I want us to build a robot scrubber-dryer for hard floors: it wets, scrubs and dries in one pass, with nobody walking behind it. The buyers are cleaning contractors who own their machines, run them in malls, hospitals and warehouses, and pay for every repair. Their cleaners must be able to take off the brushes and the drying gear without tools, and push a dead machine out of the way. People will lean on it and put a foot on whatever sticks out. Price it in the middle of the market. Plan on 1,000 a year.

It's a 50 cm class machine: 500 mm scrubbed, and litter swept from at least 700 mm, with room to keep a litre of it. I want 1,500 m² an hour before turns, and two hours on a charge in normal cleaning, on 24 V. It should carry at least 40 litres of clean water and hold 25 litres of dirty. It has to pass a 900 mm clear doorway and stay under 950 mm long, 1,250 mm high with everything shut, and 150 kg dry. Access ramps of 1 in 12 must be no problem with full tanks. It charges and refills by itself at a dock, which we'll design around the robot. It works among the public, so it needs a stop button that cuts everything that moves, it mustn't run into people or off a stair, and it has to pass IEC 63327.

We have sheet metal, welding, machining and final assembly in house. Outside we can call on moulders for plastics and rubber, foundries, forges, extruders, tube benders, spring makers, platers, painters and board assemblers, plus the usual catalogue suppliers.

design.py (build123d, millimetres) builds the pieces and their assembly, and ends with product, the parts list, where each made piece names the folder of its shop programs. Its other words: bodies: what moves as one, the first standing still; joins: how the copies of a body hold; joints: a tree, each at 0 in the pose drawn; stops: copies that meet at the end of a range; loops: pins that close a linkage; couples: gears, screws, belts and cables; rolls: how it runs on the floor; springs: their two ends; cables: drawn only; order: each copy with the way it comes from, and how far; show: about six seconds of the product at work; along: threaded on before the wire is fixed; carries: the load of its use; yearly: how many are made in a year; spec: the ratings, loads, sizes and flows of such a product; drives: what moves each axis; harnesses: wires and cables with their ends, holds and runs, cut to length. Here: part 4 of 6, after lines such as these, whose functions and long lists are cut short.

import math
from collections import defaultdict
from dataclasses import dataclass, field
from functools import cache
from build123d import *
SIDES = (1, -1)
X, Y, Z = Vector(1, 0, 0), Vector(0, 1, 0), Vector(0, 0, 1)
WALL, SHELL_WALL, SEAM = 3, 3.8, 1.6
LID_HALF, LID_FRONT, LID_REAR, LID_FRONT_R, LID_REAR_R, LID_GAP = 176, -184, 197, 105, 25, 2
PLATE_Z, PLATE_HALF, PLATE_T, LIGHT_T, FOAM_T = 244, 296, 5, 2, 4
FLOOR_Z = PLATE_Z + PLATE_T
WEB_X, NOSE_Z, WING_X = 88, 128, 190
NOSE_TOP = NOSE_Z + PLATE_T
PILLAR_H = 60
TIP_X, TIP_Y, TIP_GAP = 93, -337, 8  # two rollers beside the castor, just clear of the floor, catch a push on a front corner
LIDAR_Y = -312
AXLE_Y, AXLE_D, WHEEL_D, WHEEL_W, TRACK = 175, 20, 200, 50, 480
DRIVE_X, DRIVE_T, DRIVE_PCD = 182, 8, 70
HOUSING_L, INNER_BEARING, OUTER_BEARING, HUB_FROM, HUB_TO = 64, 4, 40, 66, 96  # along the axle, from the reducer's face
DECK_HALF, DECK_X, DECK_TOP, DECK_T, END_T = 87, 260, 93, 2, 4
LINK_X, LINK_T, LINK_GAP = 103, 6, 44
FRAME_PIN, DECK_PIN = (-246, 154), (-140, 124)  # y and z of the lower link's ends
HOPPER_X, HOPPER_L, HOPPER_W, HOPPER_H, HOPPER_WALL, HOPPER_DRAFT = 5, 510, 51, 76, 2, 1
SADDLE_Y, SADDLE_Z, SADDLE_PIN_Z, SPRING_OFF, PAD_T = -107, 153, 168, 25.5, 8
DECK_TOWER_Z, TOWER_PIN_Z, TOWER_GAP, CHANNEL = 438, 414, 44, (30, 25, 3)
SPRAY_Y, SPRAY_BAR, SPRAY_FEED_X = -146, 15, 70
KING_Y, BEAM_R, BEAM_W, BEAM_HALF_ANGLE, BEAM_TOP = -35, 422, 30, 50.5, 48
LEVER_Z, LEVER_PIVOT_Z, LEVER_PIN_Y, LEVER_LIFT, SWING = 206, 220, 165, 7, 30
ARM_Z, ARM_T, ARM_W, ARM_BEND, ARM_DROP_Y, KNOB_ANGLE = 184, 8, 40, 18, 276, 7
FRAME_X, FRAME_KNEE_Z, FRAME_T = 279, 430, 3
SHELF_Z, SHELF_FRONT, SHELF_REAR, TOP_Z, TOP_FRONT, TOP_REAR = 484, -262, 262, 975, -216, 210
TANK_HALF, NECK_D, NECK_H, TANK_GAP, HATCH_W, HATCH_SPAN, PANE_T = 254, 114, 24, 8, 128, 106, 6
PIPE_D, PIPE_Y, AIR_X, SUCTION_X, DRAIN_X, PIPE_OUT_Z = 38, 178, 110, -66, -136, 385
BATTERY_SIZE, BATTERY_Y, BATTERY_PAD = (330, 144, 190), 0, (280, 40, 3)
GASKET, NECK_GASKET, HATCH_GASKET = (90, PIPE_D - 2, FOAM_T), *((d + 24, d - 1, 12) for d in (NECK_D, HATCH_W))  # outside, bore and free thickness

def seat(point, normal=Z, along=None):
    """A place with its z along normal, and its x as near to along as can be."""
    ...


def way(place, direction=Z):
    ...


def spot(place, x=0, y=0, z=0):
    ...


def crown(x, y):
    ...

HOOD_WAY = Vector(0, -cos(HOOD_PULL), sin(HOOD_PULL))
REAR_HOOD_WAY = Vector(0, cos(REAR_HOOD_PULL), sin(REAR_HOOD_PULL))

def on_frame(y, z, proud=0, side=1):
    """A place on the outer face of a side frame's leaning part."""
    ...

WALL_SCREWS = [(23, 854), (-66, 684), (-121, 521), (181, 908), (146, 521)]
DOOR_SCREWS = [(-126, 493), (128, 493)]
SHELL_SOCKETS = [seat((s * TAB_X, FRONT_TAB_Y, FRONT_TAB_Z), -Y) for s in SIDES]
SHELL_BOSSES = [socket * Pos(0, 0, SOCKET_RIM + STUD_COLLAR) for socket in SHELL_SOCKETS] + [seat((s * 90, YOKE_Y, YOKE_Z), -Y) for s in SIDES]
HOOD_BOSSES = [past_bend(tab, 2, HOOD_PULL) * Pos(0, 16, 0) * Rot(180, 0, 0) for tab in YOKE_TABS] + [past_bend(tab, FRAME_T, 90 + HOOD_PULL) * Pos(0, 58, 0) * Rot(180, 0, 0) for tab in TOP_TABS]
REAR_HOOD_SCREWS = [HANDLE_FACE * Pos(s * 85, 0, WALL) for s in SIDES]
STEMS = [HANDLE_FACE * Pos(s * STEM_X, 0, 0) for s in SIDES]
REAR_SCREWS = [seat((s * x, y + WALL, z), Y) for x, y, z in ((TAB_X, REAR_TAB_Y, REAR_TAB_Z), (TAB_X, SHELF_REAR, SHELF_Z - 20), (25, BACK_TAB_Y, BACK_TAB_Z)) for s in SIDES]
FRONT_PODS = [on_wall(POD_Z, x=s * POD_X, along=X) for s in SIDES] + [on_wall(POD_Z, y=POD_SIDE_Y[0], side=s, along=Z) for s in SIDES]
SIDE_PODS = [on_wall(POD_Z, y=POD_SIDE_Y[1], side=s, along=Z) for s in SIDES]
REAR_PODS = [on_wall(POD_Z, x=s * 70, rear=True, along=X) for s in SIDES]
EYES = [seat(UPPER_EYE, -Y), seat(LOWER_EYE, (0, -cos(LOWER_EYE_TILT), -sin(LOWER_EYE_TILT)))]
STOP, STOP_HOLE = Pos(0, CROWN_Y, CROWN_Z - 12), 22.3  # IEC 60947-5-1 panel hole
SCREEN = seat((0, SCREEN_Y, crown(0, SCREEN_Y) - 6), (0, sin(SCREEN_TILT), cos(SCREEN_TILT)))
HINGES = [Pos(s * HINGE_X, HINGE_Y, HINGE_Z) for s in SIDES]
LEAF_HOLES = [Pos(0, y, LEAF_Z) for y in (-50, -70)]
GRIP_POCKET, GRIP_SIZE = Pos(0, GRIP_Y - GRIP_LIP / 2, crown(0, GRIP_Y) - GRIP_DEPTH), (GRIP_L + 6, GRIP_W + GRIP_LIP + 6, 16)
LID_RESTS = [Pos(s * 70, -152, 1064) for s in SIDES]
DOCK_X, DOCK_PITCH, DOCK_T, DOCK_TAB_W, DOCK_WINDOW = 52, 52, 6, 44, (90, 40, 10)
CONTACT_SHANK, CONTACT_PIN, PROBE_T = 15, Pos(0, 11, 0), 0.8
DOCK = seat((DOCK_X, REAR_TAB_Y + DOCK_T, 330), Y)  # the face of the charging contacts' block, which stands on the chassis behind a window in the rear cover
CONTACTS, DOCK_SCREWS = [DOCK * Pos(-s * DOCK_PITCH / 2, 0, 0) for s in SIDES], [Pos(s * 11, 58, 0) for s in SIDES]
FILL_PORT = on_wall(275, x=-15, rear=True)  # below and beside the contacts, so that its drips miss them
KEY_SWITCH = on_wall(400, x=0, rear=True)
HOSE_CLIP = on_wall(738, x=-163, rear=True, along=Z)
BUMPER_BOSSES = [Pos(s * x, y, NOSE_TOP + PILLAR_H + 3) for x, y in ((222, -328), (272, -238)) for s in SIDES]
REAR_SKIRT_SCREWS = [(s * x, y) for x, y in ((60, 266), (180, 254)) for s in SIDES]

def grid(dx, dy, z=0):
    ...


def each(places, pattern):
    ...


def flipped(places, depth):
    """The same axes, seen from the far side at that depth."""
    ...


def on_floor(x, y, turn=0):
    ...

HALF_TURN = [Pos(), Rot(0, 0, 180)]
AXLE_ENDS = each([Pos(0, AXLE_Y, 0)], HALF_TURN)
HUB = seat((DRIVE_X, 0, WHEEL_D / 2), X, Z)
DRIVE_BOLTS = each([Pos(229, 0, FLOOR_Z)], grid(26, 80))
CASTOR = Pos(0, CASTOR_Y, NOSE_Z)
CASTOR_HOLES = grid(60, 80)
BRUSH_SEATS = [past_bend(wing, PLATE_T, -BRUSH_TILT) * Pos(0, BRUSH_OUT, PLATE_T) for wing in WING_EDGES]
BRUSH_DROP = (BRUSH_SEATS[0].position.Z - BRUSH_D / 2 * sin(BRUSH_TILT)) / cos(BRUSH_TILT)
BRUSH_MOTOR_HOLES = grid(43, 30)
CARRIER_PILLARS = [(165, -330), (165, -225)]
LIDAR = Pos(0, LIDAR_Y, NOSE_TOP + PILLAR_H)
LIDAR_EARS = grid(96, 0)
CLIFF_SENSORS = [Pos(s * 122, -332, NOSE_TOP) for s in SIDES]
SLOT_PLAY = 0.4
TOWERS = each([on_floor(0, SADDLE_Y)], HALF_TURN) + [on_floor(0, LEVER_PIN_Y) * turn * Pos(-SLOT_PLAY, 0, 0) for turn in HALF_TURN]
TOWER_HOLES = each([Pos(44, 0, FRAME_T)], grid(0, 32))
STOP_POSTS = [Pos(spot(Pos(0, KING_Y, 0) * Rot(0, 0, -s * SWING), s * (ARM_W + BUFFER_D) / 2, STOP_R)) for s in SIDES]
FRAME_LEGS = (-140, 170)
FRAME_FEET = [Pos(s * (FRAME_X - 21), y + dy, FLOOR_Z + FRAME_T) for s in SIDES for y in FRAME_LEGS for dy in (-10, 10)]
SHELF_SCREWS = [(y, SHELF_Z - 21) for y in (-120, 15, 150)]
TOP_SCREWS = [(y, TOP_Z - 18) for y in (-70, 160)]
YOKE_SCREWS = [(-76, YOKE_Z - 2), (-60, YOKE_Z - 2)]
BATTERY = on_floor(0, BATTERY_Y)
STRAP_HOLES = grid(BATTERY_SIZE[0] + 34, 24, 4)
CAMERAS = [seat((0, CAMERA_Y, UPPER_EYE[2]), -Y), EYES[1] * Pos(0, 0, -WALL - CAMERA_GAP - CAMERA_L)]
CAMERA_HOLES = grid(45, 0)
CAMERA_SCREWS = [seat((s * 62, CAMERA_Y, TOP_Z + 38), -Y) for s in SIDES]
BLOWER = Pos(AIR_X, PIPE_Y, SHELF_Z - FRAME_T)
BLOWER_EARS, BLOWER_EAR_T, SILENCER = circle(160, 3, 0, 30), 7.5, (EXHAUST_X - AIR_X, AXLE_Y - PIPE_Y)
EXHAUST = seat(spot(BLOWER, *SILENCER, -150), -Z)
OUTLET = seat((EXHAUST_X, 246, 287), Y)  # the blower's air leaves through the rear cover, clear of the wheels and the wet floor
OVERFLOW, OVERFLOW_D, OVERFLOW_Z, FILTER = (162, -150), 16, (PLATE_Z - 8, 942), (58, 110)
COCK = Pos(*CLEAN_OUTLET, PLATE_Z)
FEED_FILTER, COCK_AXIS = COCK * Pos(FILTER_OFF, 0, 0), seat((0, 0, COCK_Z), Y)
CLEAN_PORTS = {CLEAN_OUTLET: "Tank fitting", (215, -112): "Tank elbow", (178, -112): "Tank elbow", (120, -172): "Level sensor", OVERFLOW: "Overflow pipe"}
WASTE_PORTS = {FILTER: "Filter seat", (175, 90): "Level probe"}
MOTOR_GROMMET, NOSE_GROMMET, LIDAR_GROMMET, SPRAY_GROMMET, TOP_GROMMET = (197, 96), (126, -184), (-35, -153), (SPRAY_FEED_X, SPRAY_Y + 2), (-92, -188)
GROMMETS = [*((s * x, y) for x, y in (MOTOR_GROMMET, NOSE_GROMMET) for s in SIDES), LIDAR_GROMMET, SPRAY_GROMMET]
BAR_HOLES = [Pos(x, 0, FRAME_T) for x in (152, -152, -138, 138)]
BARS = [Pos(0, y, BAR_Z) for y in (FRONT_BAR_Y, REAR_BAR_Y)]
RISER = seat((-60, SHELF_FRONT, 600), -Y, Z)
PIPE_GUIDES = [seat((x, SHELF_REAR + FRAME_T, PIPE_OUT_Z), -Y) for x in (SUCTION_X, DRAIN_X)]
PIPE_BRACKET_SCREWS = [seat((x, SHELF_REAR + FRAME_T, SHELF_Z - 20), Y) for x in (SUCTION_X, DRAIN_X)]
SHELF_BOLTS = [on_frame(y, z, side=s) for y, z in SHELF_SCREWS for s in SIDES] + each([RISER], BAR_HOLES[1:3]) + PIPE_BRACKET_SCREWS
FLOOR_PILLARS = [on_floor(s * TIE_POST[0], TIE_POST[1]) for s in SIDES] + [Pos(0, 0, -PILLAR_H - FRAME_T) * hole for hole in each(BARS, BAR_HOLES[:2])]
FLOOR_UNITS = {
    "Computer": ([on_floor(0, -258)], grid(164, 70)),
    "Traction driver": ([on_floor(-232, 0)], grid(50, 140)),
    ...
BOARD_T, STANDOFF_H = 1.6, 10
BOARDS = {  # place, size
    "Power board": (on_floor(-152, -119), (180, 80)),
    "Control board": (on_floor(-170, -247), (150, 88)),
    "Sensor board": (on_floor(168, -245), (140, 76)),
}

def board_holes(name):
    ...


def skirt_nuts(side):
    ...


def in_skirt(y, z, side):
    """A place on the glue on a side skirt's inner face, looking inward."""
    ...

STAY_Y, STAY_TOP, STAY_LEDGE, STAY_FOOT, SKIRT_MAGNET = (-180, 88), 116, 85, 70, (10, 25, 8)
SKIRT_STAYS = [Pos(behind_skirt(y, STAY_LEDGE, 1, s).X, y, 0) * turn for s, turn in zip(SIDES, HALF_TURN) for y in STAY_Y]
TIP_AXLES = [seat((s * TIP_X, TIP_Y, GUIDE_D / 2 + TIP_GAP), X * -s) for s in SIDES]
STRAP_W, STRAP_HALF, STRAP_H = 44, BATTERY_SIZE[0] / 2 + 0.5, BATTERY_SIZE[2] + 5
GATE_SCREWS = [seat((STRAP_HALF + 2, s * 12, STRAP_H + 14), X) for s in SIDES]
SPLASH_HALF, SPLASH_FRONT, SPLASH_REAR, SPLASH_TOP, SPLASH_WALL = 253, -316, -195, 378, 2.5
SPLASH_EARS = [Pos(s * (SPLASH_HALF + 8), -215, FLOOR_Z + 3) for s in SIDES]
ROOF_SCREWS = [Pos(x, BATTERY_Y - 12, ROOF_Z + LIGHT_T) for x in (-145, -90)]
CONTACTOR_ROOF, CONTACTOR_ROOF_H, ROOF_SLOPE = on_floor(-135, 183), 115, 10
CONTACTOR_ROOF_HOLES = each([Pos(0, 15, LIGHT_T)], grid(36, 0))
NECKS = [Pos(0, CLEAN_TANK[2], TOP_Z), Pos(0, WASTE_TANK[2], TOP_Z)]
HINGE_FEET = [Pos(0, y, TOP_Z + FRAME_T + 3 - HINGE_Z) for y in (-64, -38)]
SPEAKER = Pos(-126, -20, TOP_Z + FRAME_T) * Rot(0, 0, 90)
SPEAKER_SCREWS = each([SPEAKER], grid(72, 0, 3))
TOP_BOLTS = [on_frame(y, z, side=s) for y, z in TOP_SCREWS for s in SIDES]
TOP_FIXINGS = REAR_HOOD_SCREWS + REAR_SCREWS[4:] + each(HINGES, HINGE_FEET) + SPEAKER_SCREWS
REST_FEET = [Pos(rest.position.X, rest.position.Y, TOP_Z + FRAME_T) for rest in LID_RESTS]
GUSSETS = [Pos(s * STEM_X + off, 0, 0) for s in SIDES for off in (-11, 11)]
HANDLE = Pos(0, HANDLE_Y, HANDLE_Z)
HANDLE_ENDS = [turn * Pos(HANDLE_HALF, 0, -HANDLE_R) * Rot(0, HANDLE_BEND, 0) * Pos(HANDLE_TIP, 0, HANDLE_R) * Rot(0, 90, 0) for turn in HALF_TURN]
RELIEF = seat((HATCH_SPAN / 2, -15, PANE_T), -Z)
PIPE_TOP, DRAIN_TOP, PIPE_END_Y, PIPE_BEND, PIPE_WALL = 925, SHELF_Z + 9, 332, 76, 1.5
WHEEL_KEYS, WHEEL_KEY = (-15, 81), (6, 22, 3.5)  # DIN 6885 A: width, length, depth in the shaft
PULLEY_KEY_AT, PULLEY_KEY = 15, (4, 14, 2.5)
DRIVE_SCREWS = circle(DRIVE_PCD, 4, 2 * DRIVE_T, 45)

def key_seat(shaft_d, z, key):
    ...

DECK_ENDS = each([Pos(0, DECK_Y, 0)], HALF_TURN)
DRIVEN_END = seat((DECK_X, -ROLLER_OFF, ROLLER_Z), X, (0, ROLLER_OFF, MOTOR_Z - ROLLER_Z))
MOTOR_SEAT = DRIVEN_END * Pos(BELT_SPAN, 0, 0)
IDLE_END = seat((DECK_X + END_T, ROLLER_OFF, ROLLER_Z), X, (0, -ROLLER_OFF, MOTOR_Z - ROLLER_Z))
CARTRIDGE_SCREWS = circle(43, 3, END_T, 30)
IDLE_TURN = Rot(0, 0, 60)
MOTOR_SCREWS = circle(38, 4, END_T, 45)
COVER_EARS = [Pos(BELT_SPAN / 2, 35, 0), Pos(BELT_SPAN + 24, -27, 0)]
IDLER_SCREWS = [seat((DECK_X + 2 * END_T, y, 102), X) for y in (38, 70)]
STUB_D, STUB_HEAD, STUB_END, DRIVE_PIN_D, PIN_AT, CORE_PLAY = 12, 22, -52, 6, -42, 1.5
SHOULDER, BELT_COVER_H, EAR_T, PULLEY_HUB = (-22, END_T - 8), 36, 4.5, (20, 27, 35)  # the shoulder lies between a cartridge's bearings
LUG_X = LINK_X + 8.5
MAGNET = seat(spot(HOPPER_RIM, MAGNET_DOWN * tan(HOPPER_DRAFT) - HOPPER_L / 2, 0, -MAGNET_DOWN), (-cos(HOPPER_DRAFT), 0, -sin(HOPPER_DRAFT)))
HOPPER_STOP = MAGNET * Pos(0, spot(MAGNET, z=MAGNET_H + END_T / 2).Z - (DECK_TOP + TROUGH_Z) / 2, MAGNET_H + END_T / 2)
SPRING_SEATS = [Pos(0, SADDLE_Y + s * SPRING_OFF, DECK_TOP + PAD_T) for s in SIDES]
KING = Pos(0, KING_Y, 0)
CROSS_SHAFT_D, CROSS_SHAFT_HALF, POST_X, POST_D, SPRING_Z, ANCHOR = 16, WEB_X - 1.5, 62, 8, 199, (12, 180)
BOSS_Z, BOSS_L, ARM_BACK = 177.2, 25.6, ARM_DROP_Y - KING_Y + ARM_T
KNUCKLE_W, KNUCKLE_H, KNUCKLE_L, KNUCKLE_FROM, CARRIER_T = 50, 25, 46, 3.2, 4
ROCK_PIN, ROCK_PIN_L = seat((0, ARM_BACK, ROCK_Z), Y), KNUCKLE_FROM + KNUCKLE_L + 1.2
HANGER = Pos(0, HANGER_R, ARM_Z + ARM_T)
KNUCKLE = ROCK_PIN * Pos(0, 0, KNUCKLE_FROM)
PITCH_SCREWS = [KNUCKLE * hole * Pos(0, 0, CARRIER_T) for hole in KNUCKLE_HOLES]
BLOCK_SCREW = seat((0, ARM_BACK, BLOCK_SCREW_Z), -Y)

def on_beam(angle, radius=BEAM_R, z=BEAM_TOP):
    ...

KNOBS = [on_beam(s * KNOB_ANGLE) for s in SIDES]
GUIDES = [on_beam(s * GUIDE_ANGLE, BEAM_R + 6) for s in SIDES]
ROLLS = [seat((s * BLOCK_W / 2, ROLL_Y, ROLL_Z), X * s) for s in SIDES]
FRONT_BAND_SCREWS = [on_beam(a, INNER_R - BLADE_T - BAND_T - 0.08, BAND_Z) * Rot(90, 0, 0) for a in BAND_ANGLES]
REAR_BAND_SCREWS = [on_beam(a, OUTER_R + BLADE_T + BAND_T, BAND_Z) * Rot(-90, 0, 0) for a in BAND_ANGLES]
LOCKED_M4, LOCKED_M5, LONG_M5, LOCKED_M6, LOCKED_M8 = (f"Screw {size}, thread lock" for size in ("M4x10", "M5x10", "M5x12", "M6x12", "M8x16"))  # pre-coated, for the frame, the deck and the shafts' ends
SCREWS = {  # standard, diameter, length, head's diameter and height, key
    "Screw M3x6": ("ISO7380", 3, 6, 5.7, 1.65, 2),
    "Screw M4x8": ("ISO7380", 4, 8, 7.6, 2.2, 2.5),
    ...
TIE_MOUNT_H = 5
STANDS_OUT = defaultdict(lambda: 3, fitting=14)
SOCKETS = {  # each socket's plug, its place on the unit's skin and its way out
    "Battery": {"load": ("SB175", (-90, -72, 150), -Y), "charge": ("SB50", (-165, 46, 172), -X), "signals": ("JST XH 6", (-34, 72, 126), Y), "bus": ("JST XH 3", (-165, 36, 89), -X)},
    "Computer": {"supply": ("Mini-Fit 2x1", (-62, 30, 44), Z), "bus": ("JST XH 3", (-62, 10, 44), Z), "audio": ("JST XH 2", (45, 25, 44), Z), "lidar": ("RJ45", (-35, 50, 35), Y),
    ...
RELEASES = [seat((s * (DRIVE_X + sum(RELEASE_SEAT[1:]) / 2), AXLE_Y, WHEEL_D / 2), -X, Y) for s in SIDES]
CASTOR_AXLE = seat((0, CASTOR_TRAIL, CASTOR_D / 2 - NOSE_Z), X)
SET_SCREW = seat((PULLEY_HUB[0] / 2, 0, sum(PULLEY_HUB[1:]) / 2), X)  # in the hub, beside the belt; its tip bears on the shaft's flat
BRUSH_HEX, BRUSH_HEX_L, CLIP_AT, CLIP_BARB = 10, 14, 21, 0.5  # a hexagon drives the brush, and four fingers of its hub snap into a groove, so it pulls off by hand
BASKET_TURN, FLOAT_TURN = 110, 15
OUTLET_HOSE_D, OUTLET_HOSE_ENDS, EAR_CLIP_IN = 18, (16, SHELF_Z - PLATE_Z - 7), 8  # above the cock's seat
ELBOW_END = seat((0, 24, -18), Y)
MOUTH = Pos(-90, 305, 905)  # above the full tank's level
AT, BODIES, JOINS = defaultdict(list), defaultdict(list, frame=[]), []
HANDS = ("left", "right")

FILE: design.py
def copy(name, place=Pos(), body="frame"):
    AT[name].append(place)
    BODIES[body].append(f"{name}-{len(AT[name])}")
    return BODIES[body][-1]


def last(name):
    return f"{name}-{len(AT[name])}"


def copies(name, piece):
    return [place * piece for place in AT[name]]


def numbers(vector):
    return [round(v, 5) for v in vector]

def put(names, place=Pos(), come=Z, travel=60, body="frame", path=None, **joins):
    """A step: the pieces of one part or unit, {name: body} if they move apart, come from a side. Each keyword names a kind of join and the copy or copies that the first piece has it with."""
    names = {names: body} if isinstance(names, str) else names if isinstance(names, dict) else dict.fromkeys(names, body)
    fitted = [copy(name, place, moves_with) for name, moves_with in names.items()]
    JOINS.extend([fitted[0], other, kind] for kind, others in joins.items() for other in ([others] if isinstance(others, str) else others))
    return [{"put": fitted, "path": [numbers(move) for move in path]} if path else {"put": fitted, "from": numbers(come), "travel": travel}]


def fasten(name, places, body="frame", travel=None, beyond=None, **joins):
    """Steps for screws and the like, each along its own axis, to which it is brought from beyond; those that go in the same way share a step."""
    steps, travel = {}, travel or (SCREWS[name][2] + 2 if name in SCREWS else 15)
    for place in places:
        step, = put(name, place, way(place), travel, body, beyond and [way(place) * travel, beyond], **joins)
        steps.setdefault(tuple(numbers(way(place))), {**step, "put": []})["put"] += step["put"]
    return list(steps.values())


def group(name, steps, come=Z, travel=100, path=None, turn=None):
    """A sub-assembly and the step that fits it; turn (point, axis, angle) is how it first swings out of its place."""
    moves = {"path": [numbers(move) for move in path]} if path else {"from": numbers(come), "travel": travel}
    if turn:
        moves["turn"] = {"at": numbers(turn[0]), "axis": numbers(turn[1]), "angle": turn[2]}
    return [{"group": name, "steps": steps}, {"put": ["@" + name], **moves}]


def bearing(kind, place, come, shaft, housing, turns, stands):
    steps = put({f"{kind} bearing inner": turns, f"{kind} bearing outer": stands}, place, come, 70, press=shaft)
    JOINS.append([last(f"{kind} bearing outer"), housing, "press"])
    return steps


def under_shelf(x, y, along):
    return seat((x, y, SHELF_Z - FRAME_T), -Z, along)


def under_lid(x, y):
    slope = Vector(crown(x + 0.5, y) - crown(x - 0.5, y), crown(x, y + 0.5) - crown(x, y - 0.5), -1)
    return seat((x, y, crown(x, y) - WALL - 0.1), slope, Y)


MOUNTS = {  # the cable tie mounts on each piece; a loom runs along a mount's x
    "Nose plate": {f"{hand} nose": Pos(s * 70, -340, NOSE_TOP) for hand, s in zip(HANDS, SIDES)} | {"edge 1": seat((-70, -315, NOSE_TOP), Z, Y)},
    **{f"{hand} drive": {f"{hand} drive": seat((s * DRIVE_X, AXLE_Y - 25, 178), X * -s)} for hand, s in zip(HANDS, SIDES)},
    "Slotted cheek": {"key": seat((SLOT_PLAY - TOWER_GAP / 2 - FRAME_T, LEVER_PIN_Y, 377), -X)},
    "Chassis plate": {"charge": on_floor(-125, 248), "charge 2": on_floor(-72, 248), "edge 2": seat((-121, -240, PLATE_Z), -Z, Y), "edge 3": on_floor(-215, -176)},
    "Battery strap": {name: seat((-BATTERY_SIZE[0] / 2 - 2.5, BATTERY_Y, z), -X) for name, z in (("rear loom", 290), ("contactor", 368), ("blower", 395))}
                     | {f"roller {k}": BATTERY * Pos(x, 11, STRAP_H + LIGHT_T) for k, x in enumerate((-120, 70), 1)},
    "Shelf": {"blower 2": under_shelf(-70, 122, X), "pods 1": under_shelf(90, -232, X), "pods 2": under_shelf(-110, -232, X),
              "return": under_shelf(215, 40, Y), "fill": under_shelf(192, 40, Y),  # they keep the hoses above the battery's way out
              "level 1": under_shelf(205, -190, X + Y), "level 2": under_shelf(246, 50, Y), "rear 1": under_shelf(170, 240, X), "rear 2": seat((10, SHELF_REAR, SHELF_Z - 20), Y),
              **{name: seat((x, SHELF_FRONT, SHELF_Z - 20), -Y, Z) for name, x in (("left pods", 175), ("right pods", -175), ("riser", -30))}},
    "Left side frame": {"left side pod": on_frame(-140, 565), "bus": seat((FRAME_X - FRAME_T, FRAME_LEGS[0], 330), -X)},
    "Right side frame": {"right side pod": on_frame(-140, 565, side=-1)},
    "Top plate": {f"top {k}": seat((x, y, TOP_Z + FRAME_T), Z, Y) for k, (x, y) in enumerate(((-82, -80), (-130, 84)), 1)},
    "Lid": {"lid tail": under_lid(-108, 130), "lid": under_lid(-108, 85)},
}


def tie_mounts(name, body="frame", on=None):
    return fasten("Tie mount", MOUNTS[name].values(), body, glue=last(on or name))


def weld_nuts(d, screws, on, grip=2 * FRAME_T):
    return fasten(f"Weld nut M{d}", flipped(screws, grip), travel=8, weld=last(on))


def build_chassis():
    steps = put("Chassis plate")
    for s in SIDES:
        web = put("Web", Pos(s * (WEB_X + PLATE_T / 2) - PLATE_T / 2, 0, 0), weld="Chassis plate-1")
        web += fasten("Link boss", [seat((s * (WEB_X + PLATE_T), FRAME_PIN[0], FRAME_PIN[1] + up), X * s) for up in (0, LINK_GAP)], weld=last("Web"))
        steps += group(last("Web").lower(), web, -Z)
    steps += put("Nose plate", come=-Z, weld=["Web-1", "Web-2"])
    for s in SIDES:
        steps += put("Roller leg", Pos(s * (TIP_X + PLATE_T / 2), 0, 0), -Z, weld="Nose plate-1")
    for place in SKIRT_STAYS:
        steps += put("Skirt stay", place, -Z, weld="Chassis plate-1")
    for place in STOP_POSTS:
        steps += put("Stop post", place, -Z, weld="Chassis plate-1")
    for k, place in enumerate(STOP_POSTS, 1):
        steps += put("Swing buffer", place * Pos(0, 0, ARM_Z - 7), -Z, press=f"Stop post-{k}")
    steps += fasten("Grommet", [on_floor(*point) for point in GROMMETS], snap="Chassis plate-1") + fasten("Stud socket", SHELL_SOCKETS, snap="Chassis plate-1")
    for s, web in zip(SIDES, ("Web-1", "Web-2")):
        steps += put("Pivot bush", seat((s * WEB_X, KING_Y, LEVER_PIVOT_Z), X * s), X * -s, 12, press=web)
        steps += fasten("Screw M6x10", flipped(skirt_nuts(s), PLATE_T)) + fasten("Nut M6", skirt_nuts(s))
    for hand, axle in zip(HANDS, TIP_AXLES):
        steps += put("Guide wheel", axle * Pos(0, 0, 0.2), way(axle), body=f"{hand} tip roller") + fasten("Wheel screw", [axle], travel=40, beyond=Y * -100) + fasten("Nut M6", flipped([axle], PLATE_T))
    castor = put({"Castor plate": "frame", "Castor fork": "castor fork"}, CASTOR, -Z)
    castor[0]["put"].append(copy("Castor wheel", CASTOR * CASTOR_AXLE, "castor wheel"))
    heads = flipped(each([CASTOR], CASTOR_HOLES), 3)
    bolts = fasten("Screw M8x20", heads[:2], beyond=X * 350 - Z * 30) + fasten("Screw M8x20", heads[2:], beyond=X * -350 - Z * 30)
    return steps + castor + bolts + fasten("Nut M8", each([CASTOR * Pos(0, 0, PLATE_T)], CASTOR_HOLES))


def build_squeegee_arm():
    lever = put("Lift lever", KING * Pos(0, 0, LEVER_Z) * Rot(0, 0, 90), body="lever") + put("King pin", KING, -Z, body="lever", weld="Lift lever-1")
    lever += put("Cross shaft", seat((0, KING_Y, LEVER_PIVOT_Z), X, Z), X, 120, "lever", weld="Lift lever-1") + put("Lift rail", KING, -Z, body="lever", weld="Lift lever-1")
    for s in SIDES:
        lever += put("Spring post", KING * Pos(s * POST_X, 0, 0), -Z, body="lever", weld="Cross shaft-1")
    arm = put("Squeegee arm", KING, body="squeegee") + put("Arm boss", KING * Pos(0, 0, BOSS_Z), body="squeegee", weld="Squeegee arm-1")
    arm += put("Rock pin", KING * ROCK_PIN, Y, body="squeegee", weld="Squeegee arm-1") + put("Arm hanger", KING * HANGER, body="squeegee", weld="Squeegee arm-1")
    for z, out in ((BOSS_Z, -Z), (BOSS_Z + BOSS_L, Z)):
        arm += put("King bush", KING * seat((0, 0, z), -out), out, body="squeegee", press="Arm boss-1")
    arm += fasten("Spring anchor", [KING * Pos(s * ANCHOR[0], ANCHOR[1], ARM_Z + ARM_T) for s in SIDES], "squeegee")
    arm += put("Wheel block", KING, Y, body="squeegee") + fasten("Screw M8x20", [KING * BLOCK_SCREW * Pos(0, 0, ARM_T)], "squeegee")
    carrier, tip = put("Knuckle", KING * KNUCKLE, body="beam"), KING * ROCK_PIN * Pos(0, 0, ROCK_PIN_L)
    for z, out in ((0, -Y), (KNUCKLE_L, Y)):
        carrier += put("King bush", seat(spot(KING * KNUCKLE, z=z), -out), out, body="beam", press="Knuckle-1")
    carrier += put("Beam carrier", KING, -Z, body="beam") + fasten(LOCKED_M6, each([KING], PITCH_SCREWS), "beam")
    arm += group("beam carrier", carrier, Y) + fasten("Washer M6", [tip], "squeegee") + fasten(LOCKED_M6, [tip * Pos(0, 0, 2)], "squeegee")
    for hand, axle in zip(HANDS, each([KING], ROLLS)):
        arm += put("Support wheel", axle * Pos(0, 0, 0.2), way(axle), body=f"{hand} support wheel") + fasten("Wheel screw", [axle], "squeegee", 40)
    foot = KING * seat((0, 0, BOSS_Z - 1.2), -Z)
    lever += group("trailing arm", arm, -Z, turn=(KING.position, Z, SWING + 15)) + fasten("Washer M6", [foot], "lever") + fasten(LOCKED_M6, [foot * Pos(0, 0, 2)], "lever")
    for s in SIDES:
        lever += put("Centring spring", KING * seat((s * POST_X, 0, SPRING_Z), Z, (s * (ANCHOR[0] - POST_X), ANCHOR[1], 0)), X * s, 40, "lever")
    return group("lift lever", lever, -Z, 250) + fasten("Pivot screw", [seat((s * CROSS_SHAFT_HALF, KING_Y, LEVER_PIVOT_Z), X * s) for s in SIDES], "lever")


def build_drive(hand, end):
    hub, wheel = end * HUB, f"{hand} wheel"
    out, number = way(hub), HANDS.index(hand) + 1
    shaft, housing = f"Wheel shaft-{number}", f"Axle housing-{number}"
    keys = [hub * key_seat(AXLE_D, z, WHEEL_KEY) for z in WHEEL_KEYS]
    steps = put("Wheel shaft", hub, body=wheel)
    for z, come in ((INNER_BEARING, -out), (OUTER_BEARING, out)):
        steps += bearing("Axle", hub * Pos(0, 0, z), come, shaft, housing, wheel, "frame")
    steps += fasten("Wheel key", keys[:1], wheel) + put("Axle housing", hub, out, 110) + put("Drive bracket", end, -out, 70)
    steps += put({"Drive reducer": "frame", "Drive motor": "frame", "Drive brake": "frame", "Drive encoder": "frame", "Drive output": wheel}, hub, -out)
    steps[-1]["put"] += [copy("Brake release", RELEASES[number - 1], f"{hand} brake release"), copy("Release switch", RELEASES[number - 1])]
    steps += fasten("Screw M6x25", each([hub], DRIVE_SCREWS)) + tie_mounts(f"{hand} drive", on="Drive bracket")
    steps += put("Seal sleeve", hub * Pos(0, 0, OUTER_BEARING + 14), out, body=wheel) + put("Axle seal", hub * Pos(0, 0, HOUSING_L - 8), out, press=housing)
    steps += fasten("Wheel key", keys[1:], wheel) + put(["Wheel centre", "Tyre"], hub, out, 80, wheel)
    steps += fasten("Washer M8", [hub * Pos(0, 0, HUB_TO)], wheel) + fasten(LOCKED_M8, [hub * Pos(0, 0, HUB_TO + 3)], wheel)
    return group(f"{hand} drive", steps, -Z, 250) + fasten(LOCKED_M8, each([end], DRIVE_BOLTS))


def build_cartridge(place, turn, stub_name, roller):
    """A stub shaft in its two bearings."""
    out, shaft = way(place), f"{stub_name}-{len(AT[stub_name]) + 1}"
    steps = put("Roller cartridge", place * turn, body="deck")
    inner, outer = (bearing("Roller", place * Pos(0, 0, z), come, shaft, last("Roller cartridge"), roller, "deck") for z, come in ((-30, -out), (SHOULDER[1], out)))
    steps += inner + put("Bearing spacer", place, out, 40, roller) + outer
    return steps + put(stub_name, place, -out, 70, roller) + put("Drive pin", place * seat((-16, 0, PIN_AT), X), way(place, X), 40, roller, press=shaft)


ROLLERS = ("front roller", "rear roller")
LINKS = {f"{hand} {level} link": (s, up) for hand, s in zip(HANDS, SIDES) for level, up in (("lower", 0), ("upper", LINK_GAP))}


def build_deck():
    housing = "Deck housing-1"
    steps = put("Deck housing", body="deck") + put("Spray bar", Pos(0, SPRAY_Y, DECK_TOP - DECK_T - SPRAY_BAR / 2), -Z, 100, "deck", weld=housing)
    steps += put("Spray nipple", Pos(SPRAY_FEED_X, SPRAY_Y, DECK_TOP), body="deck", weld=housing) + put("Spring pad", Pos(0, SADDLE_Y, DECK_TOP), body="deck", weld=housing)
    steps += put("Hopper stop", HOPPER_STOP, -X, body="deck", weld=housing)
    for s, end in zip(SIDES, DECK_ENDS):
        steps += put("Deck end", end, X * s, body="deck", weld=[housing, "Spray bar-1"]) + put("Deck lug", Pos(s * (LUG_X + LINK_T / 2) - LINK_T / 2, 0, 0), body="deck", weld=housing)
    for name, (s, up) in LINKS.items():
        near, far = Vector(s * (LINK_X + 1), FRAME_PIN[0], FRAME_PIN[1] + up), Vector(s * (LINK_X + 1), DECK_PIN[0], DECK_PIN[1] + up)
        link = put("Link", seat((near + far) / 2, X * s, far - near), body=name)
        link += put("Pivot bush", seat(near, X * s), X * -s, body=name, press=last("Link")) + put("Pivot bush", seat(far + X * s * LINK_T, X * -s), X * s, body=name, press=last("Link"))
        steps += group(name, link, X * -s, 20) + fasten("Pivot screw", [seat((s * LUG_X, far.Y, far.Z), X * -s)], "deck", 22, Y * -150)
        steps += fasten("Nut M6", [seat((s * (LUG_X + LINK_T), far.Y, far.Z), X * s)], "deck")
    for roller, end, turn in zip(ROLLERS, DECK_ENDS, HALF_TURN):
        driven, motor, rotor = end * DRIVEN_END, end * MOTOR_SEAT * turn, f"{roller} motor"
        out = way(driven)
        steps += group(f"{roller} drive", build_cartridge(driven, Pos(), "Drive stub", roller), -out, 40) + fasten(LOCKED_M4, each([driven], CARTRIDGE_SCREWS), "deck")
        steps += put({"Roller motor": "deck", "Roller motor shaft": rotor}, motor, path=[-out * 38, Z * 100]) + fasten(LOCKED_M4, each([motor], MOTOR_SCREWS), "deck")
        steps += put("Motor pulley", motor, out, body=rotor) + fasten("Set screw", [motor * SET_SCREW], rotor)
        steps += fasten("Pulley key", [driven * key_seat(STUB_D, PULLEY_KEY_AT, PULLEY_KEY)], roller)
        steps += put("Roller pulley", driven, out, body=roller) + fasten("Washer M5", [driven * Pos(0, 0, 27)], roller) + fasten(LOCKED_M5, [driven * Pos(0, 0, 28.2)], roller)
        steps += put("Belt", driven, out, body="deck") + put("Belt cover", driven * Pos(0, 0, END_T), out, body="deck") + fasten("Screw M4x8", each([driven * Pos(0, 0, END_T + EAR_T)], COVER_EARS), "deck")
    for roller, end, far_end in zip(ROLLERS, DECK_ENDS, DECK_ENDS[::-1]):
        idle = far_end * IDLE_END
        steps += put(["Roller core", "Roller bristles"], end * DRIVEN_END * Pos(0, 0, -DECK_X), way(idle), 540, roller)
        idler = build_cartridge(idle, IDLE_TURN, "Idler stub", roller) + fasten("Washer M5", [idle * Pos(0, 0, END_T)], roller) + fasten(LOCKED_M5, [idle * Pos(0, 0, END_T + 1.2)], roller)
        idler += put("Idler plate", far_end, way(idle), body="deck") + fasten(LOCKED_M4, each([idle * IDLE_TURN], CARTRIDGE_SCREWS), "deck")
        steps += group(f"{roller} idler", idler, way(idle), 70) + fasten("Thumb screw", each([far_end], IDLER_SCREWS), "deck")
    steps += fasten("Spring stop", SPRING_SEATS, "deck") + fasten("Deck spring", SPRING_SEATS, "deck", 30)
    steps += put("Saddle", Pos(0, SADDLE_Y, SADDLE_Z) * Rot(0, 0, 90), body="saddle") + fasten("Spring screw", SPRING_SEATS, "deck", 50)
    return group("deck", steps, path=[Vector(0, 55, -6), Z * -250]) + fasten("Pivot screw", [seat((s * LINK_X, FRAME_PIN[0], FRAME_PIN[1] + up), X * s) for s, up in LINKS.values()], travel=20, beyond=Vector(0, -200, 25))


def build_hopper():
    """With the left skirt pulled off, it slides in and out ahead of the wheel; it has no joint"""
    steps = put("Hopper", body="deck") + fasten("Magnet", [MAGNET], "deck", magnet="Hopper stop-1") + fasten("Lock nut M4", flipped([MAGNET], HOPPER_WALL), "deck")
    return group("hopper", steps, X, HOPPER_L + 90)


def build_actuator(name, y, pin_z, top_z, turn, body, towers, cheek_name, screw_body):
    pin, cheek = seat((0, y, pin_z), X, -Z), seat((TOWER_GAP / 2 + FRAME_T, y, top_z), X)
    steps = put(name, Pos(0, y, top_z) * Rot(0, 0, turn), Z, 280, name.lower())
    steps[0]["put"].append(copy(f"{name} rod", Pos(0, y, pin_z), f"{name.lower()} rod"))
    cheeks = [step for tower in towers for step in put(cheek_name, tower)] + fasten(LOCKED_M5, each(towers, TOWER_HOLES))
    steps += fasten("Tower screw", flipped([cheek], 0), screw_body, 70) + fasten("Nut M8", [cheek], screw_body) + put("Rod pin", pin, body=body, path=[X * -45, Y * 600])
    return cheeks + steps + put("Pin clip", pin * Pos(0, 0, CHANNEL[0] / 2 + 0.2), Z, 12, body, snap=last("Rod pin"))


def build_nose():
    steps = []
    for hand, place in zip(HANDS, BRUSH_SEATS):
        steps += put({"Brush motor": "frame", "Brush motor shaft": f"{hand} brush"}, place, way(place, Y), 150) + fasten(LONG_M5, flipped(each([place], BRUSH_MOTOR_HOLES), PLATE_T))
    steps += fasten("Cliff sensor", CLIFF_SENSORS) + fasten("Screw M4x8", each(CLIFF_SENSORS, grid(38, 0, 3)))
    feet = [Pos(s * x, y, NOSE_TOP) for x, y in CARRIER_PILLARS for s in SIDES] + each([Pos(0, LIDAR_Y, NOSE_TOP)], LIDAR_EARS)
    steps += tie_mounts("Nose plate")
    steps += fasten("Pillar", feet, travel=50, beyond=Y * -200) + put("Lidar", LIDAR, -Y, 90)
    for turn in (0, 180):
        steps += put("Bumper carrier", Pos(0, 0, NOSE_TOP + PILLAR_H + 1.5) * Rot(0, turn, 0), -Y, 150)
    return steps + fasten(LOCKED_M5, [foot * Pos(0, 0, PILLAR_H + 3) for foot in feet])


def build_dock():
    steps = put("Contact block", DOCK)
    for place in CONTACTS:
        contact = put("Charge contact", place) + put("Contact pin", place * CONTACT_PIN * Pos(0, 0, -2.8), -Y, press=last("Charge contact"))
        steps += group(last("Charge contact").lower(), contact, Y, 30)
    steps += fasten("Contact thermistor", flipped(CONTACTS, DOCK_T)) + fasten("Nut M12", flipped(CONTACTS, DOCK_T + PROBE_T))
    steps += fasten("Spring washer", flipped(CONTACTS, CONTACT_SHANK)) + fasten("Screw M6x12", flipped(CONTACTS, CONTACT_SHANK + 1.5))
    return group("contact block", steps, Y) + fasten(LONG_M5, each([DOCK], DOCK_SCREWS))


def build_cock():
    """Cock and filter hang under the chassis, behind the left skirt, so that what they spill falls on the floor. The bowl is unscrewed by hand, and has no joint"""
    steps = put({"Solution cock": "frame", "Cock handle": "solution cock"}, COCK) + put(["Filter head", "Filter bowl"], FEED_FILTER, X, 30, press="Solution cock-1")
    foot, head = OUTLET_HOSE_ENDS
    hose = put("Outlet hose", COCK, press=["Solution cock-1", "Tank fitting-1"])
    for z, come in ((foot + EAR_CLIP_IN, -Z), (head - EAR_CLIP_IN, Z)):
        hose += put("Ear clip", COCK * Pos(0, 0, z), come, 15, clamp="Outlet hose-1")  # each is pinched once its barb is in, which has no step here
    return group("solution cock", steps, -Z, 45) + fasten("Panel nut", [COCK * Pos(0, 0, PLATE_T)], travel=35) + group("outlet hose", hose, travel=25)


def build_bay():
    steps = []
    for name, (places, holes) in FLOOR_UNITS.items():
        steps += fasten(name, places) + fasten("Screw M4x8", [place * Pos(0, 0, 3) for place in each(places, holes)])
    for name, (place, _) in BOARDS.items():
        holes = each([place], board_holes(name))
        steps += fasten("Standoff", holes) + put(name, place * Pos(0, 0, STANDOFF_H)) + fasten("Screw M3x6", [hole * Pos(0, 0, STANDOFF_H + BOARD_T) for hole in holes])
    steps += fasten("Pillar", FLOOR_PILLARS) + fasten("Lacing bar", BARS) + fasten(LOCKED_M5, each(BARS, BAR_HOLES[:2])) + tie_mounts("Chassis plate")
    steps += put("Battery tray", BATTERY, travel=200) + put("Battery", BATTERY * Pos(0, 0, 2), travel=200)
    strap = put("Battery strap", BATTERY) + weld_nuts(5, each([BATTERY], GATE_SCREWS), "Battery strap", 2 * LIGHT_T) + fasten("Weld nut M4", [screw * Pos(0, 0, -LIGHT_T - 5) for screw in ROOF_SCREWS], weld="Battery strap-1")
    strap += put("Battery gate", BATTERY, X) + fasten(LOCKED_M5, each([BATTERY], GATE_SCREWS))
    strap += put("Battery pad", BATTERY * Pos(0, 0, BATTERY_SIZE[2] + 1), -Z, glue="Battery strap-1") + tie_mounts("Battery strap")
    steps += group("battery strap", strap, travel=240) + fasten(LOCKED_M5, each([BATTERY], STRAP_HOLES))
    return steps + put("Board roof", travel=220) + put("Contactor roof", CONTACTOR_ROOF, travel=220) + fasten("Screw M4x8", ROOF_SCREWS + each([CONTACTOR_ROOF], CONTACTOR_ROOF_HOLES))


def build_tank(name, ports, neck, gasket, pipes=()):
    """The tank takes its seals on the bench, and its fittings through the shelf."""
    steps, fittings = put(name) + put(gasket, neck * Pos(0, 0, -(TANK_GAP + NECK_GASKET[2]) / 2)), []
    for port, fitting in ports.items():
        place = Pos(*port, SHELF_Z)
        steps += put("Port seal", place, -Z, press=last(name))
        fittings += put(fitting, place, -Z, 480, press=last("Port seal"))
    for _, x, _ in pipes:
        steps += put("Pipe seal", Pos(x, PIPE_Y, SHELF_Z), -Z, press=last(name))
    return group(name.lower(), steps) + fittings


def build_upper_frame():
    pipes = (("Air pipe", AIR_X, PIPE_Y), ("Suction pipe", SUCTION_X, 0), ("Drain pipe", DRAIN_X, 0))
    steps = put("Shelf") + weld_nuts(5, SHELF_BOLTS, "Shelf") + weld_nuts(4, REAR_SCREWS[2:4], "Shelf")
    steps += fasten("Stud", flipped(each([BLOWER], BLOWER_EARS), -FRAME_T), press="Shelf-1")  # self-clinching studs
    steps[-1].update({"from": numbers(Z), "travel": 25})
    steps += tie_mounts("Shelf") + fasten("Lacing bar", [RISER]) + fasten(LONG_M5, each([RISER], BAR_HOLES[1:3]))
    steps += build_tank("Recovery tank", WASTE_PORTS, NECKS[1], "Hatch gasket", pipes) + build_tank("Clean tank", CLEAN_PORTS, NECKS[0], "Neck gasket")
    for k, (name, x, y) in enumerate(pipes, 1):
        steps += put(name, Pos(x, y, 0), -Z, 480, press=f"Pipe seal-{k}")
    bracket = put("Pipe bracket")
    for place, pipe in zip(PIPE_GUIDES, ("Suction pipe-1", "Drain pipe-1")):
        bracket += put("Pipe seal", place, Y, press=["Pipe bracket-1", pipe])
    steps += group("pipe bracket", bracket, Y) + fasten(LONG_M5, PIPE_BRACKET_SCREWS)
    for name, pipe, x, turn in (("Debris basket", "Suction pipe-1", SUCTION_X, BASKET_TURN), ("Float cage", "Air pipe-1", AIR_X, FLOAT_TURN)):
        place = Pos(x, PIPE_Y, PIPE_TOP) * Rot(0, 0, turn)
        to_neck = spot(NECKS[1], math.copysign(HATCH_SPAN / 2, x)) - spot(place, -25)
        head = put(name, place) + put("Socket seal", place, -Z, press=[last(name), pipe])  # both heads are pulled off by hand to be rinsed
        if name == "Float cage":
            head[0]["put"].append(copy("Float ball", place * Pos(-50, 0, -78)))  # a full tank floats it up to its seat; it has no joint
        steps += group(name.lower(), head, path=[Z * 13, Vector(to_neck.X, to_neck.Y), Z * 180])
    steps += put("Recycling filter", Pos(*FILTER, SHELF_Z), travel=530, press="Filter seat-1")
    steps += put("Blower gasket", BLOWER * Pos(0, 0, -4), -Z, glue="Shelf-1") + put("Blower", BLOWER, -Z) + fasten("Lock nut M5", flipped(each([BLOWER], BLOWER_EARS), BLOWER_EAR_T))
    steps += group("exhaust hose", put("Exhaust hose", EXHAUST, press="Blower-1") + put("Hose clamp", EXHAUST, clamp="Exhaust hose-1"), -Z, 30)
    plate = put("Top plate") + weld_nuts(5, TOP_BOLTS, "Top plate") + weld_nuts(4, TOP_FIXINGS, "Top plate") + weld_nuts(4, CAMERA_SCREWS, "Top plate", LIGHT_T + FRAME_T)
    for place in GUSSETS:
        plate += put("Handle gusset", place, -Y, 20, weld="Top plate-1")
    plate += fasten("Weld nut M5", REST_FEET, weld="Top plate-1") + fasten("Top grommet", [Pos(*TOP_GROMMET, TOP_Z + FRAME_T)], snap="Top plate-1") + tie_mounts("Top plate")
    steps += group("top plate", plate, travel=130)
    for s, name in zip(SIDES, ("Left side frame", "Right side frame")):
        frame = put(name) + weld_nuts(4, [on_frame(y, z, side=s) for y, z in WALL_SCREWS + DOOR_SCREWS + YOKE_SCREWS], name, FRAME_T)
        steps += group(name.lower(), frame, X * s) + fasten(LONG_M5, [on_frame(y, z, side=s) for y, z in SHELF_SCREWS + TOP_SCREWS]) + tie_mounts(name)
    cameras = put("Camera bracket") + fasten("Depth camera", CAMERAS) + fasten("Screw M3x6", flipped(each(CAMERAS, CAMERA_HOLES), 2))
    steps += group("cameras", cameras, -Y) + fasten("Screw M4x12", CAMERA_SCREWS)
    steps += put("Speaker", SPEAKER) + fasten("Screw M4x12", SPEAKER_SCREWS)
    steps += fasten("Pillar", [Pos(0, 0, -PILLAR_H - 20) * rest for rest in LID_RESTS]) + fasten("Lid buffer", [Pos(0, 0, -20) * rest for rest in LID_RESTS])
    return group("upper frame", steps, Z, 260) + fasten(LOCKED_M5, FRAME_FEET, travel=120)


def build_pods(places, sag, wall=WALL):
    """Sensors and bezels, each with its nut, which stands off the curved wall by sag."""
    steps = []
    for place, gap in zip(places, sag):
        steps += fasten("Pod bezel", [place]) + fasten("Ultrasonic sensor", [place], travel=30) + fasten("Nut M12", flipped([place], wall + gap))
    return steps


def build_base_covers():
    steps = []
    for s, hand in zip(SIDES, ("Left", "Right")):
        skirt = put(f"{hand} skirt") + put(f"{hand} edge strip", come=X * s, glue=f"{hand} skirt-1")
        for y in STAY_Y:
            place = in_skirt(y, STAY_LEDGE + SKIRT_MAGNET[1] / 2 + 0.2, s)
            skirt += fasten("Skirt magnet", [place], glue=f"{hand} skirt-1", magnet=f"Skirt stay-{len(AT['Skirt magnet']) + 1}")
        steps += group(f"{hand.lower()} skirt", skirt, path=[Z * -7, X * s * 120], turn=((s * PLATE_HALF, 0, PLATE_Z), Y * -s, 3.5))
    steps += put("Rear skirt", come=Y, travel=140) + fasten("Long tapping screw", [on_floor(*point) for point in REAR_SKIRT_SCREWS])
    bumper = put("Bumper") + put("Light strip", come=-Y, travel=150, glue="Bumper-1") + put("Contact edge", come=-Y, travel=200, glue="Bumper-1")
    return steps + group("bumper", bumper, -Y, 220) + fasten("Tapping screw", flipped(BUMPER_BOSSES, 3))

def build_covers():
    rear = put("Rear cover") + build_pods(REAR_PODS, (0.04, 0.04))
    rear += fasten("Fill port", [FILL_PORT], travel=40) + fasten("Nut M12", flipped([FILL_PORT], WALL + 0.04), travel=30)
    rear += put({"Key switch": "frame", "Switch key": "key"}, KEY_SWITCH, way(KEY_SWITCH)) + fasten("Panel nut", flipped([KEY_SWITCH], WALL + 0.04), travel=45)
    rear += put("Hose clip", come=Y) + fasten("Screw M4x12", [HOSE_CLIP * Pos(0, 0, 4)]) + fasten("Nut M4", flipped([HOSE_CLIP], WALL + 0.02))
    steps = put("Splash cover", come=-Y, travel=180) + fasten("Screw M4x8", SPLASH_EARS)
    steps += group("rear cover", rear, Y, 280) + fasten("Screw M4x12", REAR_SCREWS) + fasten("Exhaust diffuser", [OUTLET], travel=70, snap="Rear cover-1", press="Exhaust hose-1")
    steps += put("Rear hood", come=REAR_HOOD_WAY, travel=260) + fasten("Screw M4x12", REAR_HOOD_SCREWS)
    handle = put("Handle", HANDLE)
    for stem in STEMS:
        handle += put("Handle stem", stem, -REAR_HOOD_WAY, weld="Handle-1")
    handle += fasten("Handle plug", each([HANDLE], HANDLE_ENDS), press="Handle-1")
    grip, = put("Handle grip", seat(HANDLE.position, X), glue="Handle-1")
    handle.append({"put": grip["put"], "in_place": "wound"})
    steps += group("handle", handle, REAR_HOOD_WAY) + fasten(LOCKED_M8, flipped(STEMS, FRAME_T), beyond=Y * -500)
    front = put("Front shell") + build_pods(FRONT_PODS, (0.05, 0.05, 0.15, 0.15), SHELL_WALL) + put("Yoke", come=Y, travel=300) + fasten("Tapping screw", flipped(SHELL_BOSSES[2:], 2))
    for k, place in enumerate(flipped(SHELL_BOSSES[:2], 0), 1):
        front += fasten("Ball stud", [place], snap=f"Stud socket-{k}")
    hood = put("Hood") + put("Upper window", EYES[0], -Y, glue="Hood-1") + put("Lower window", EYES[1], HOOD_WAY, glue="Hood-1")
    front += group("hood", hood, HOOD_WAY) + fasten("Tapping screw", flipped(HOOD_BOSSES[:2], 2))
    steps += group("front", front, -Y, 480) + fasten("Screw M4x12", [on_frame(y, z, 2, s) for s in SIDES for y, z in YOKE_SCREWS])
    steps += fasten("Tapping screw", flipped(HOOD_BOSSES[2:], FRAME_T))
    lid = put("Lid", body="lid") + put("Screen", SCREEN, way(SCREEN), body="lid", glue="Lid-1") + tie_mounts("Lid", "lid")
    lid += put("Grip floor", GRIP_POCKET * Pos(0, 0, -LIGHT_T), -Z, body="lid", glue="Lid-1")
    lid += put({"Stop button body": "lid", "Stop button head": "stop button"}, STOP) + fasten("Panel nut", flipped([STOP], WALL), "lid", 40)
    for hinge in HINGES:
        lid += put({"Hinge leaf": "lid", "Hinge stand": "frame"}, hinge, -Z) + fasten("Tapping screw", flipped(each([hinge], LEAF_HOLES), 3), "lid")
    # Cap and hatch rim are rubber, stretched over their necks, and are pulled off by hand at each filling and rinsing
    steps += put("Vented cap", NECKS[0] * Pos(0, 0, NECK_H), travel=20, press="Clean tank-1")
    pane = NECKS[1] * Pos(0, 0, NECK_H)
    hatch = put("Hatch pane", pane) + put("Hatch rim", pane * Pos(0, 0, PANE_T), glue="Hatch pane-1", press="Recovery tank-1")
    hatch += put("Port seal", pane * RELIEF, press="Hatch pane-1") + put("Relief valve", pane * RELIEF, press=last("Port seal"))
    steps += group("hatch", hatch, travel=30)
    steps += group("lid", lid, Z, 130, turn=((0, LID_REAR, crown(0, LID_REAR)), -X, 50)) + fasten("Screw M4x12", each(HINGES, HINGE_FEET), travel=130)
    steps[-1]["aside"] = dict.fromkeys(BODIES["lid"] + BODIES["stop button"], [0, 420, 200])  # the lid is swung open on its hinges for these screws, not shifted
    for s, hand, pod in zip(SIDES, ("Left", "Right"), SIDE_PODS):
        out = way(on_frame(0, 0, side=s))
        steps += group(f"{hand.lower()} side wall", put(f"{hand} side wall") + build_pods([pod], [0.04]), out) + put(f"{hand} side door", come=X * s)
        steps += fasten("Screw M4x12", [on_frame(y, z, WALL, s) for y, z in WALL_SCREWS + DOOR_SCREWS])
    return steps


SPIGOT, SUCTION_END = KING * on_beam(0, z=BEAM_TOP + 32), seat((SUCTION_X, PIPE_END_Y, PIPE_OUT_Z), Y)


def build_tools():
    """What the user also takes off: brushes, squeegee and hoses."""
    steps = []
    for hand, place in zip(HANDS, BRUSH_SEATS):
        brush = place * Pos(0, 0, -BRUSH_DROP)
        steps += put(["Side brush hub", "Side brush bristles"], brush, body=f"{hand} brush", path=[way(place) * -(CLIP_AT + 5), Y * -300], snap=f"Brush motor shaft-{HANDS.index(hand) + 1}")
    beam = put("Squeegee beam", KING, body="beam")
    for side, come, screws in (("Front", -Y, FRONT_BAND_SCREWS), ("Rear", Y, REAR_BAND_SCREWS)):
        beam += put(f"{side} blade", KING, -Z, body="beam") + put(f"{side} band", KING, come, body="beam") + fasten("Blade screw", each([KING], screws), "beam")
    for hand, axle in zip(HANDS, each([KING], GUIDES)):
        beam += put("Guide wheel", axle * Pos(0, 0, 0.2), body=f"{hand} guide wheel") + fasten("Wheel screw", [axle], "beam", 40)
    steps += group("squeegee", beam, Y, 200) + fasten("Knob", each([KING * Pos(0, 0, CARRIER_T)], KNOBS), "beam", 25)
    for place, on, body in ((SPIGOT, "Squeegee beam-1", "beam"), (SUCTION_END, "Suction pipe-1", "frame")):
        steps += fasten("Hose cuff", [place], body, 30, press=on) + fasten("Wing clamp", [place], body, 30, clamp=last("Hose cuff"))
    hose = put("Drain hose", press="Drain pipe-1", clamp="Hose clip-1") + put("Drain cap", MOUTH, press="Drain hose-1")  # to drain, the soft hose is pulled from its clip and uncapped by hand
    hose += put("Hose clamp", seat((DRAIN_X, PIPE_END_Y, PIPE_OUT_Z), Y), -Y, clamp="Drain hose-1")
    return steps + group("drain hose", hose, Y)


ORDER = [  # each weldment is coated before anything is fitted to it, which has no step here
    *build_chassis(), *build_cock(), *build_dock(), *build_nose(), *build_squeegee_arm(), *build_deck(), *(step for hand, end in zip(HANDS, AXLE_ENDS) for step in build_drive(hand, end)),
    *build_actuator("Deck actuator", SADDLE_Y, SADDLE_PIN_Z, DECK_TOWER_Z, 180, "saddle", TOWERS[:2], "Tower cheek", "frame"),
    *build_actuator("Squeegee actuator", LEVER_PIN_Y, LEVER_PIVOT_Z, TOWER_PIN_Z, 0, "lever", TOWERS[2:], "Slotted cheek", "squeegee actuator"), *tie_mounts("Slotted cheek"),
    *build_hopper(), *build_bay(), *build_base_covers(), *build_upper_frame(), *build_covers(), *build_tools(),
]


# ======== Wiring and hoses
# Rails:
#   VBAT        24 V, 77 A   battery, behind its 90 A fuse and its BMS, which the key switch turns on -> power board and contactor
#   VMOT        24 V, 74 A   contactor -> the fuses of the next four rails, which draw 25, 19, 24 and 6 A with every motor at its rating
#   V_TRACTION  30 A fuse    traction driver -> both wheel motors, brakes and encoders (Left drive, Right drive)
#   V_BLOWER    25 A fuse    blower; its speed comes from the control board (Rear loom)
#   V_ROLLER    30 A fuse    roller driver -> both roller motors and their Hall sensors (Front roller, Rear roller)
#   V_AUX       7.5 A fuse   control board -> actuators, and, with a 3 A fuse in each plus lead, the side brushes, pumps and valves (Front loom, Right brush, Rear loom)
#   V_LOGIC     2 A fuse     control and sensor boards, light strip and contactor coil; each board makes its own 5 V and 3.3 V
#   V_PC        5 A fuse     computer -> lidar, cameras, screen and speaker (Lidar, Top loom)
#   +5V         0.3 A        sensor board -> ultrasonic, cliff and level sensors and inertial unit
# The stop button's first contact feeds the contactor's coil, so it drops VMOT: all motors stop, the brakes close and the valves shut. The controller reads the second.
# The contact edge's second contact stops forward travel at the traction driver itself (Edge stop). Both drivers limit their supply current to 28 A.
# Each brake's release switch closes an enable input of the traction driver: with a release latched neither wheel is driven, and screen and speaker warn of it.
# One CAN bus runs from the battery, whose BMS counts and reports the charge, through traction driver, control board (with the computer on a short branch from it) and sensor board to the roller driver; these two ends carry its terminators.
# The BMS reads a thermistor on each charging contact (Battery signals), and shuts its charge port at 70 deg C.

FREE_LENGTHS = {  # from each end or hold to the next, in the order of the runs
    "Battery": [176, 176], "Contactor": [100, 105, 155, 205, 240], "Traction supply": [110], "Blower supply": [195, 250, 205], "Roller supply": [300, 195, 315],
    "Control supply": [190], "Computer supply": [230], "Charge": [385, 55, 120, 170], "Battery signals": [90, 160, 105, 55, 100], "Battery link": [110], "Left drive": [90, 250, 165, 73, 205, 90, 95, 58, 100, 125, 115],
    "Right drive": [90, 170, 120, 100, 58, 100, 125, 115], "Front roller": [270, 67, 80, 75], "Rear roller": [395, 145, 222, 80, 75],
    "Front loom": [90, 145, 155, 125, 90, 130, 120, 170], "Right brush": [245], "Rear loom": [300, 165, 145, 120, 65, 160, 105, 105, 185], "Sensor link": [135, 165, 90],
    "Computer link": [100], "Roller link": [140, 145], "Left pods": [300, 125, 150, 265, 130], "Right pods": [300, 210, 150, 125, 150, 265, 130],
    "Nose sensors": [225, 50, 125, 145, 75, 115], "Edge stop": [145, 160, 200, 190], "Rear sensors": [260, 265, 255, 185, 245, 150, 140, 155, 130], "Lidar": [195],
    "Top loom": [145, 150, 125, 165, 260, 190, 230, 47, 175, 195, 85, 95, 110, 140, 145, 95, 65, 140], "Clean feed": [405], "Pump feed": [195], "Spray feed": [420],
    "Waste feed": [255], "Recycled return": [230, 135], "Dock inlet": [165], "Dock fill": [276, 135],
}
PINS = defaultdict(dict)  # the nets on each board's connectors, from pin 1 on
COLOURS = {"GND": "black", "V": "red", "+": "red", "CANH": "yellow", "CANL": "green"}
CAN = "CANH CANL GND"
LABELLED = {"keyed": "a printed sleeve names the socket"}


def end(name, socket="plug", leaves=None):
    """A socket of a unit's copy; leaves is the way a ring terminal points."""
    kind, number = name.rsplit("-", 1)
    plug, point, out = SOCKETS[kind][socket]
    place = AT[kind][int(number) - 1] * seat(point, out)
    return {"on": name, "by": plug, "at": numbers(spot(place, z=STANDS_OUT[plug])), "out": numbers(leaves or way(place)), "row": numbers(way(place, Z if leaves else X)), **LABELLED}


def barb(name, z):
    kind, number = name.rsplit("-", 1)
    place = AT[kind][int(number) - 1]
    return {"on": name, "by": "fitting", "at": numbers(spot(place, z=z)), "out": numbers(way(place) * math.copysign(1, z))}


def lug(k, leaves):
    return {"on": f"Charge contact-{k}", "by": "ring M6", "at": numbers(spot(CONTACTS[k - 1], z=-CONTACT_SHANK)), "out": numbers(leaves.normalized()), "row": [0, -1, 0]}


def elbow(k):
    place = AT["Tank elbow"][k - 1] * ELBOW_END
    return {"on": f"Tank elbow-{k}", "by": "fitting", "at": numbers(place.position), "out": numbers(way(place))}


def header(board, number, leaves=None):
    return {"board": f"{board} board-1", "ref": f"J{number}", **({"by": "ring M5", "out": numbers(leaves), "row": [0, 0, 1]} if leaves else LABELLED)}


def fork(at, along):
    return {"at": numbers(Vector(at)), "along": numbers(Vector(along).normalized())}


def tie(name, at, along):
    return {"tie": name, **fork(at, along)}


def mount(name, d):
    """A bundle d across, tied to one of the mounts."""
    place = next(places[name] for places in MOUNTS.values() if name in places)
    return tie(f"Tie mount-{[one is place for one in AT['Tie mount']].index(True) + 1}", spot(place, z=TIE_MOUNT_H + d / 2 + 0.2), way(place, X))


def laced(bar, x, d, off=0):
    """A bundle d across on top of a lacing bar, or under it if d is negative."""
    return tie(f"Lacing bar-{bar}", spot(AT["Lacing bar"][bar - 1], x, off, d * 0.52 + FRAME_T * (d > 0)), way(AT["Lacing bar"][bar - 1], X))


def through(hole, side=1, dx=0, dy=0, z=FLOOR_Z):
    """Two points on the way down through a grommet."""
    return [(side * (hole[0] + dx), hole[1] + dy, z + up) for up in (10, -14)]


def round_cover(x):
    """Three points on the way out from under the splash cover and up."""
    return [(x, SPLASH_REAR + back, SPLASH_TOP + up) for back, up in ((-12, -24), (12, 0), (-8, 26))]


def loom(name, after, ends, holds, runs, links=(), cables=(), cover=None, covered=1):
    """A harness, with a cover on its first runs. A link is (from, to, wire size, amps, nets); each net takes the next free pin at both ends. A cable is (from, to, kind, diameter, amps)."""
    lengths, pins, wires, vias = iter(FREE_LENGTHS.get(name, ())), defaultdict(list), [], []
    for run in runs:
        via = [item for stop in run[:-1] for item in ((stop, next(lengths, 0)) if isinstance(stop, str) else (list(stop),))] + [run[-1]]
        vias.append({"via": via, "cover": cover} if cover and len(vias) < covered else via)
    for a, b, size, amps, nets in links:
        for net, plain in zip(nets.split(), ("brown", "blue", "white", "grey", "violet", "orange")):
            colour = next((colour for start, colour in COLOURS.items() if net.startswith(start)), plain)
            pins[a].append(net)
            pins[b].append(net)
            wires.append([net, f"{a}.{len(pins[a])}", f"{b}.{len(pins[b])}", f"{size} {colour}", amps])
    for key, at in ends.items():
        if "board" in at:
            PINS[at["board"][:-2]][at["ref"]] = pins[key]
    return {"name": name, "after": after, "ends": ends, "holds": holds, "runs": vias, "wires": wires,
            "cables": [{"kind": kind, "d": d, "from": a, "to": b, **({"amps": amps} if amps else {})} for a, b, kind, d, amps in cables]}


def drive_loom(hand, holds, way_up, to_plugs):
    k = HANDS.index(hand) + 1
    s = SIDES[k - 1]
    ends = {**{part: end(f"Drive {part}-{k}", "lead") for part in ("motor", "brake", "encoder")}, "switch": end(f"Release switch-{k}", "lead"), **{plug: end("Traction driver-1", f"{hand} {plug}") for plug in ("phases", "feedback")}}
    holds = {"leads": fork((s * 112, AXLE_Y + 10, 168), X), "bracket": mount(f"{hand} drive", 9.5), **holds}
    runs = [["leads", (s * 155, AXLE_Y + 8, 175), "bracket", (s * 177, 112, 190), *through(MOTOR_GROMMET, s, 0, 5 * s)[::-1], *way_up], *to_plugs,
            ["motor", "leads"], ["brake", (s * 62, AXLE_Y + 14, 165), "leads"], ["encoder", (s * 45, AXLE_Y + 20, 160), "leads"], ["switch", (s * 55, AXLE_Y + 40, 158), "leads"]]
    links = [("phases", "motor", "AWG14 silicone", 12.5, "PHASE_U PHASE_V PHASE_W"), ("feedback", "encoder", "AWG26", 0.1, "+5V GND ENC_A ENC_B"), ("feedback", "encoder", "AWG26", 0.01, "HALL_U HALL_V HALL_W"), ("feedback", "brake", "AWG22", 0.5, "BRAKE_P BRAKE_N"),
             ("feedback", "switch", "AWG26", 0.01, "ARMED_A ARMED_B")]
    return loom(f"{hand.capitalize()} drive", BAY, ends, holds, runs, links, cover="braid")


def roller_loom(name, k, holds, way_on):
    s = SIDES[k - 1]
    ends = {"motor": end(f"Roller motor-{k}", "lead"), **{plug: end("Roller driver-1", f"{HANDS[k - 1]} {plug}") for plug in ("phases", "halls")}}
    runs = [["motor", (s * 150, 40, 145), (s * 190, 85, 190), *through(MOTOR_GROMMET, s, 0, -6 * s)[::-1], *way_on, "y"], ["y", "phases"], ["y", "halls"]]
    links = [("phases", "motor", "AWG14 flex", 12, "PHASE_U PHASE_V PHASE_W"), ("halls", "motor", "AWG26 flex", 0.02, "+5V GND HALL_U HALL_V HALL_W")]
    return loom(name, BAY, ends, holds, runs, links, cover="braid")


def sensor(name, net):
    return "board", name, "AWG26", 0.03, f"+5V GND {net}"
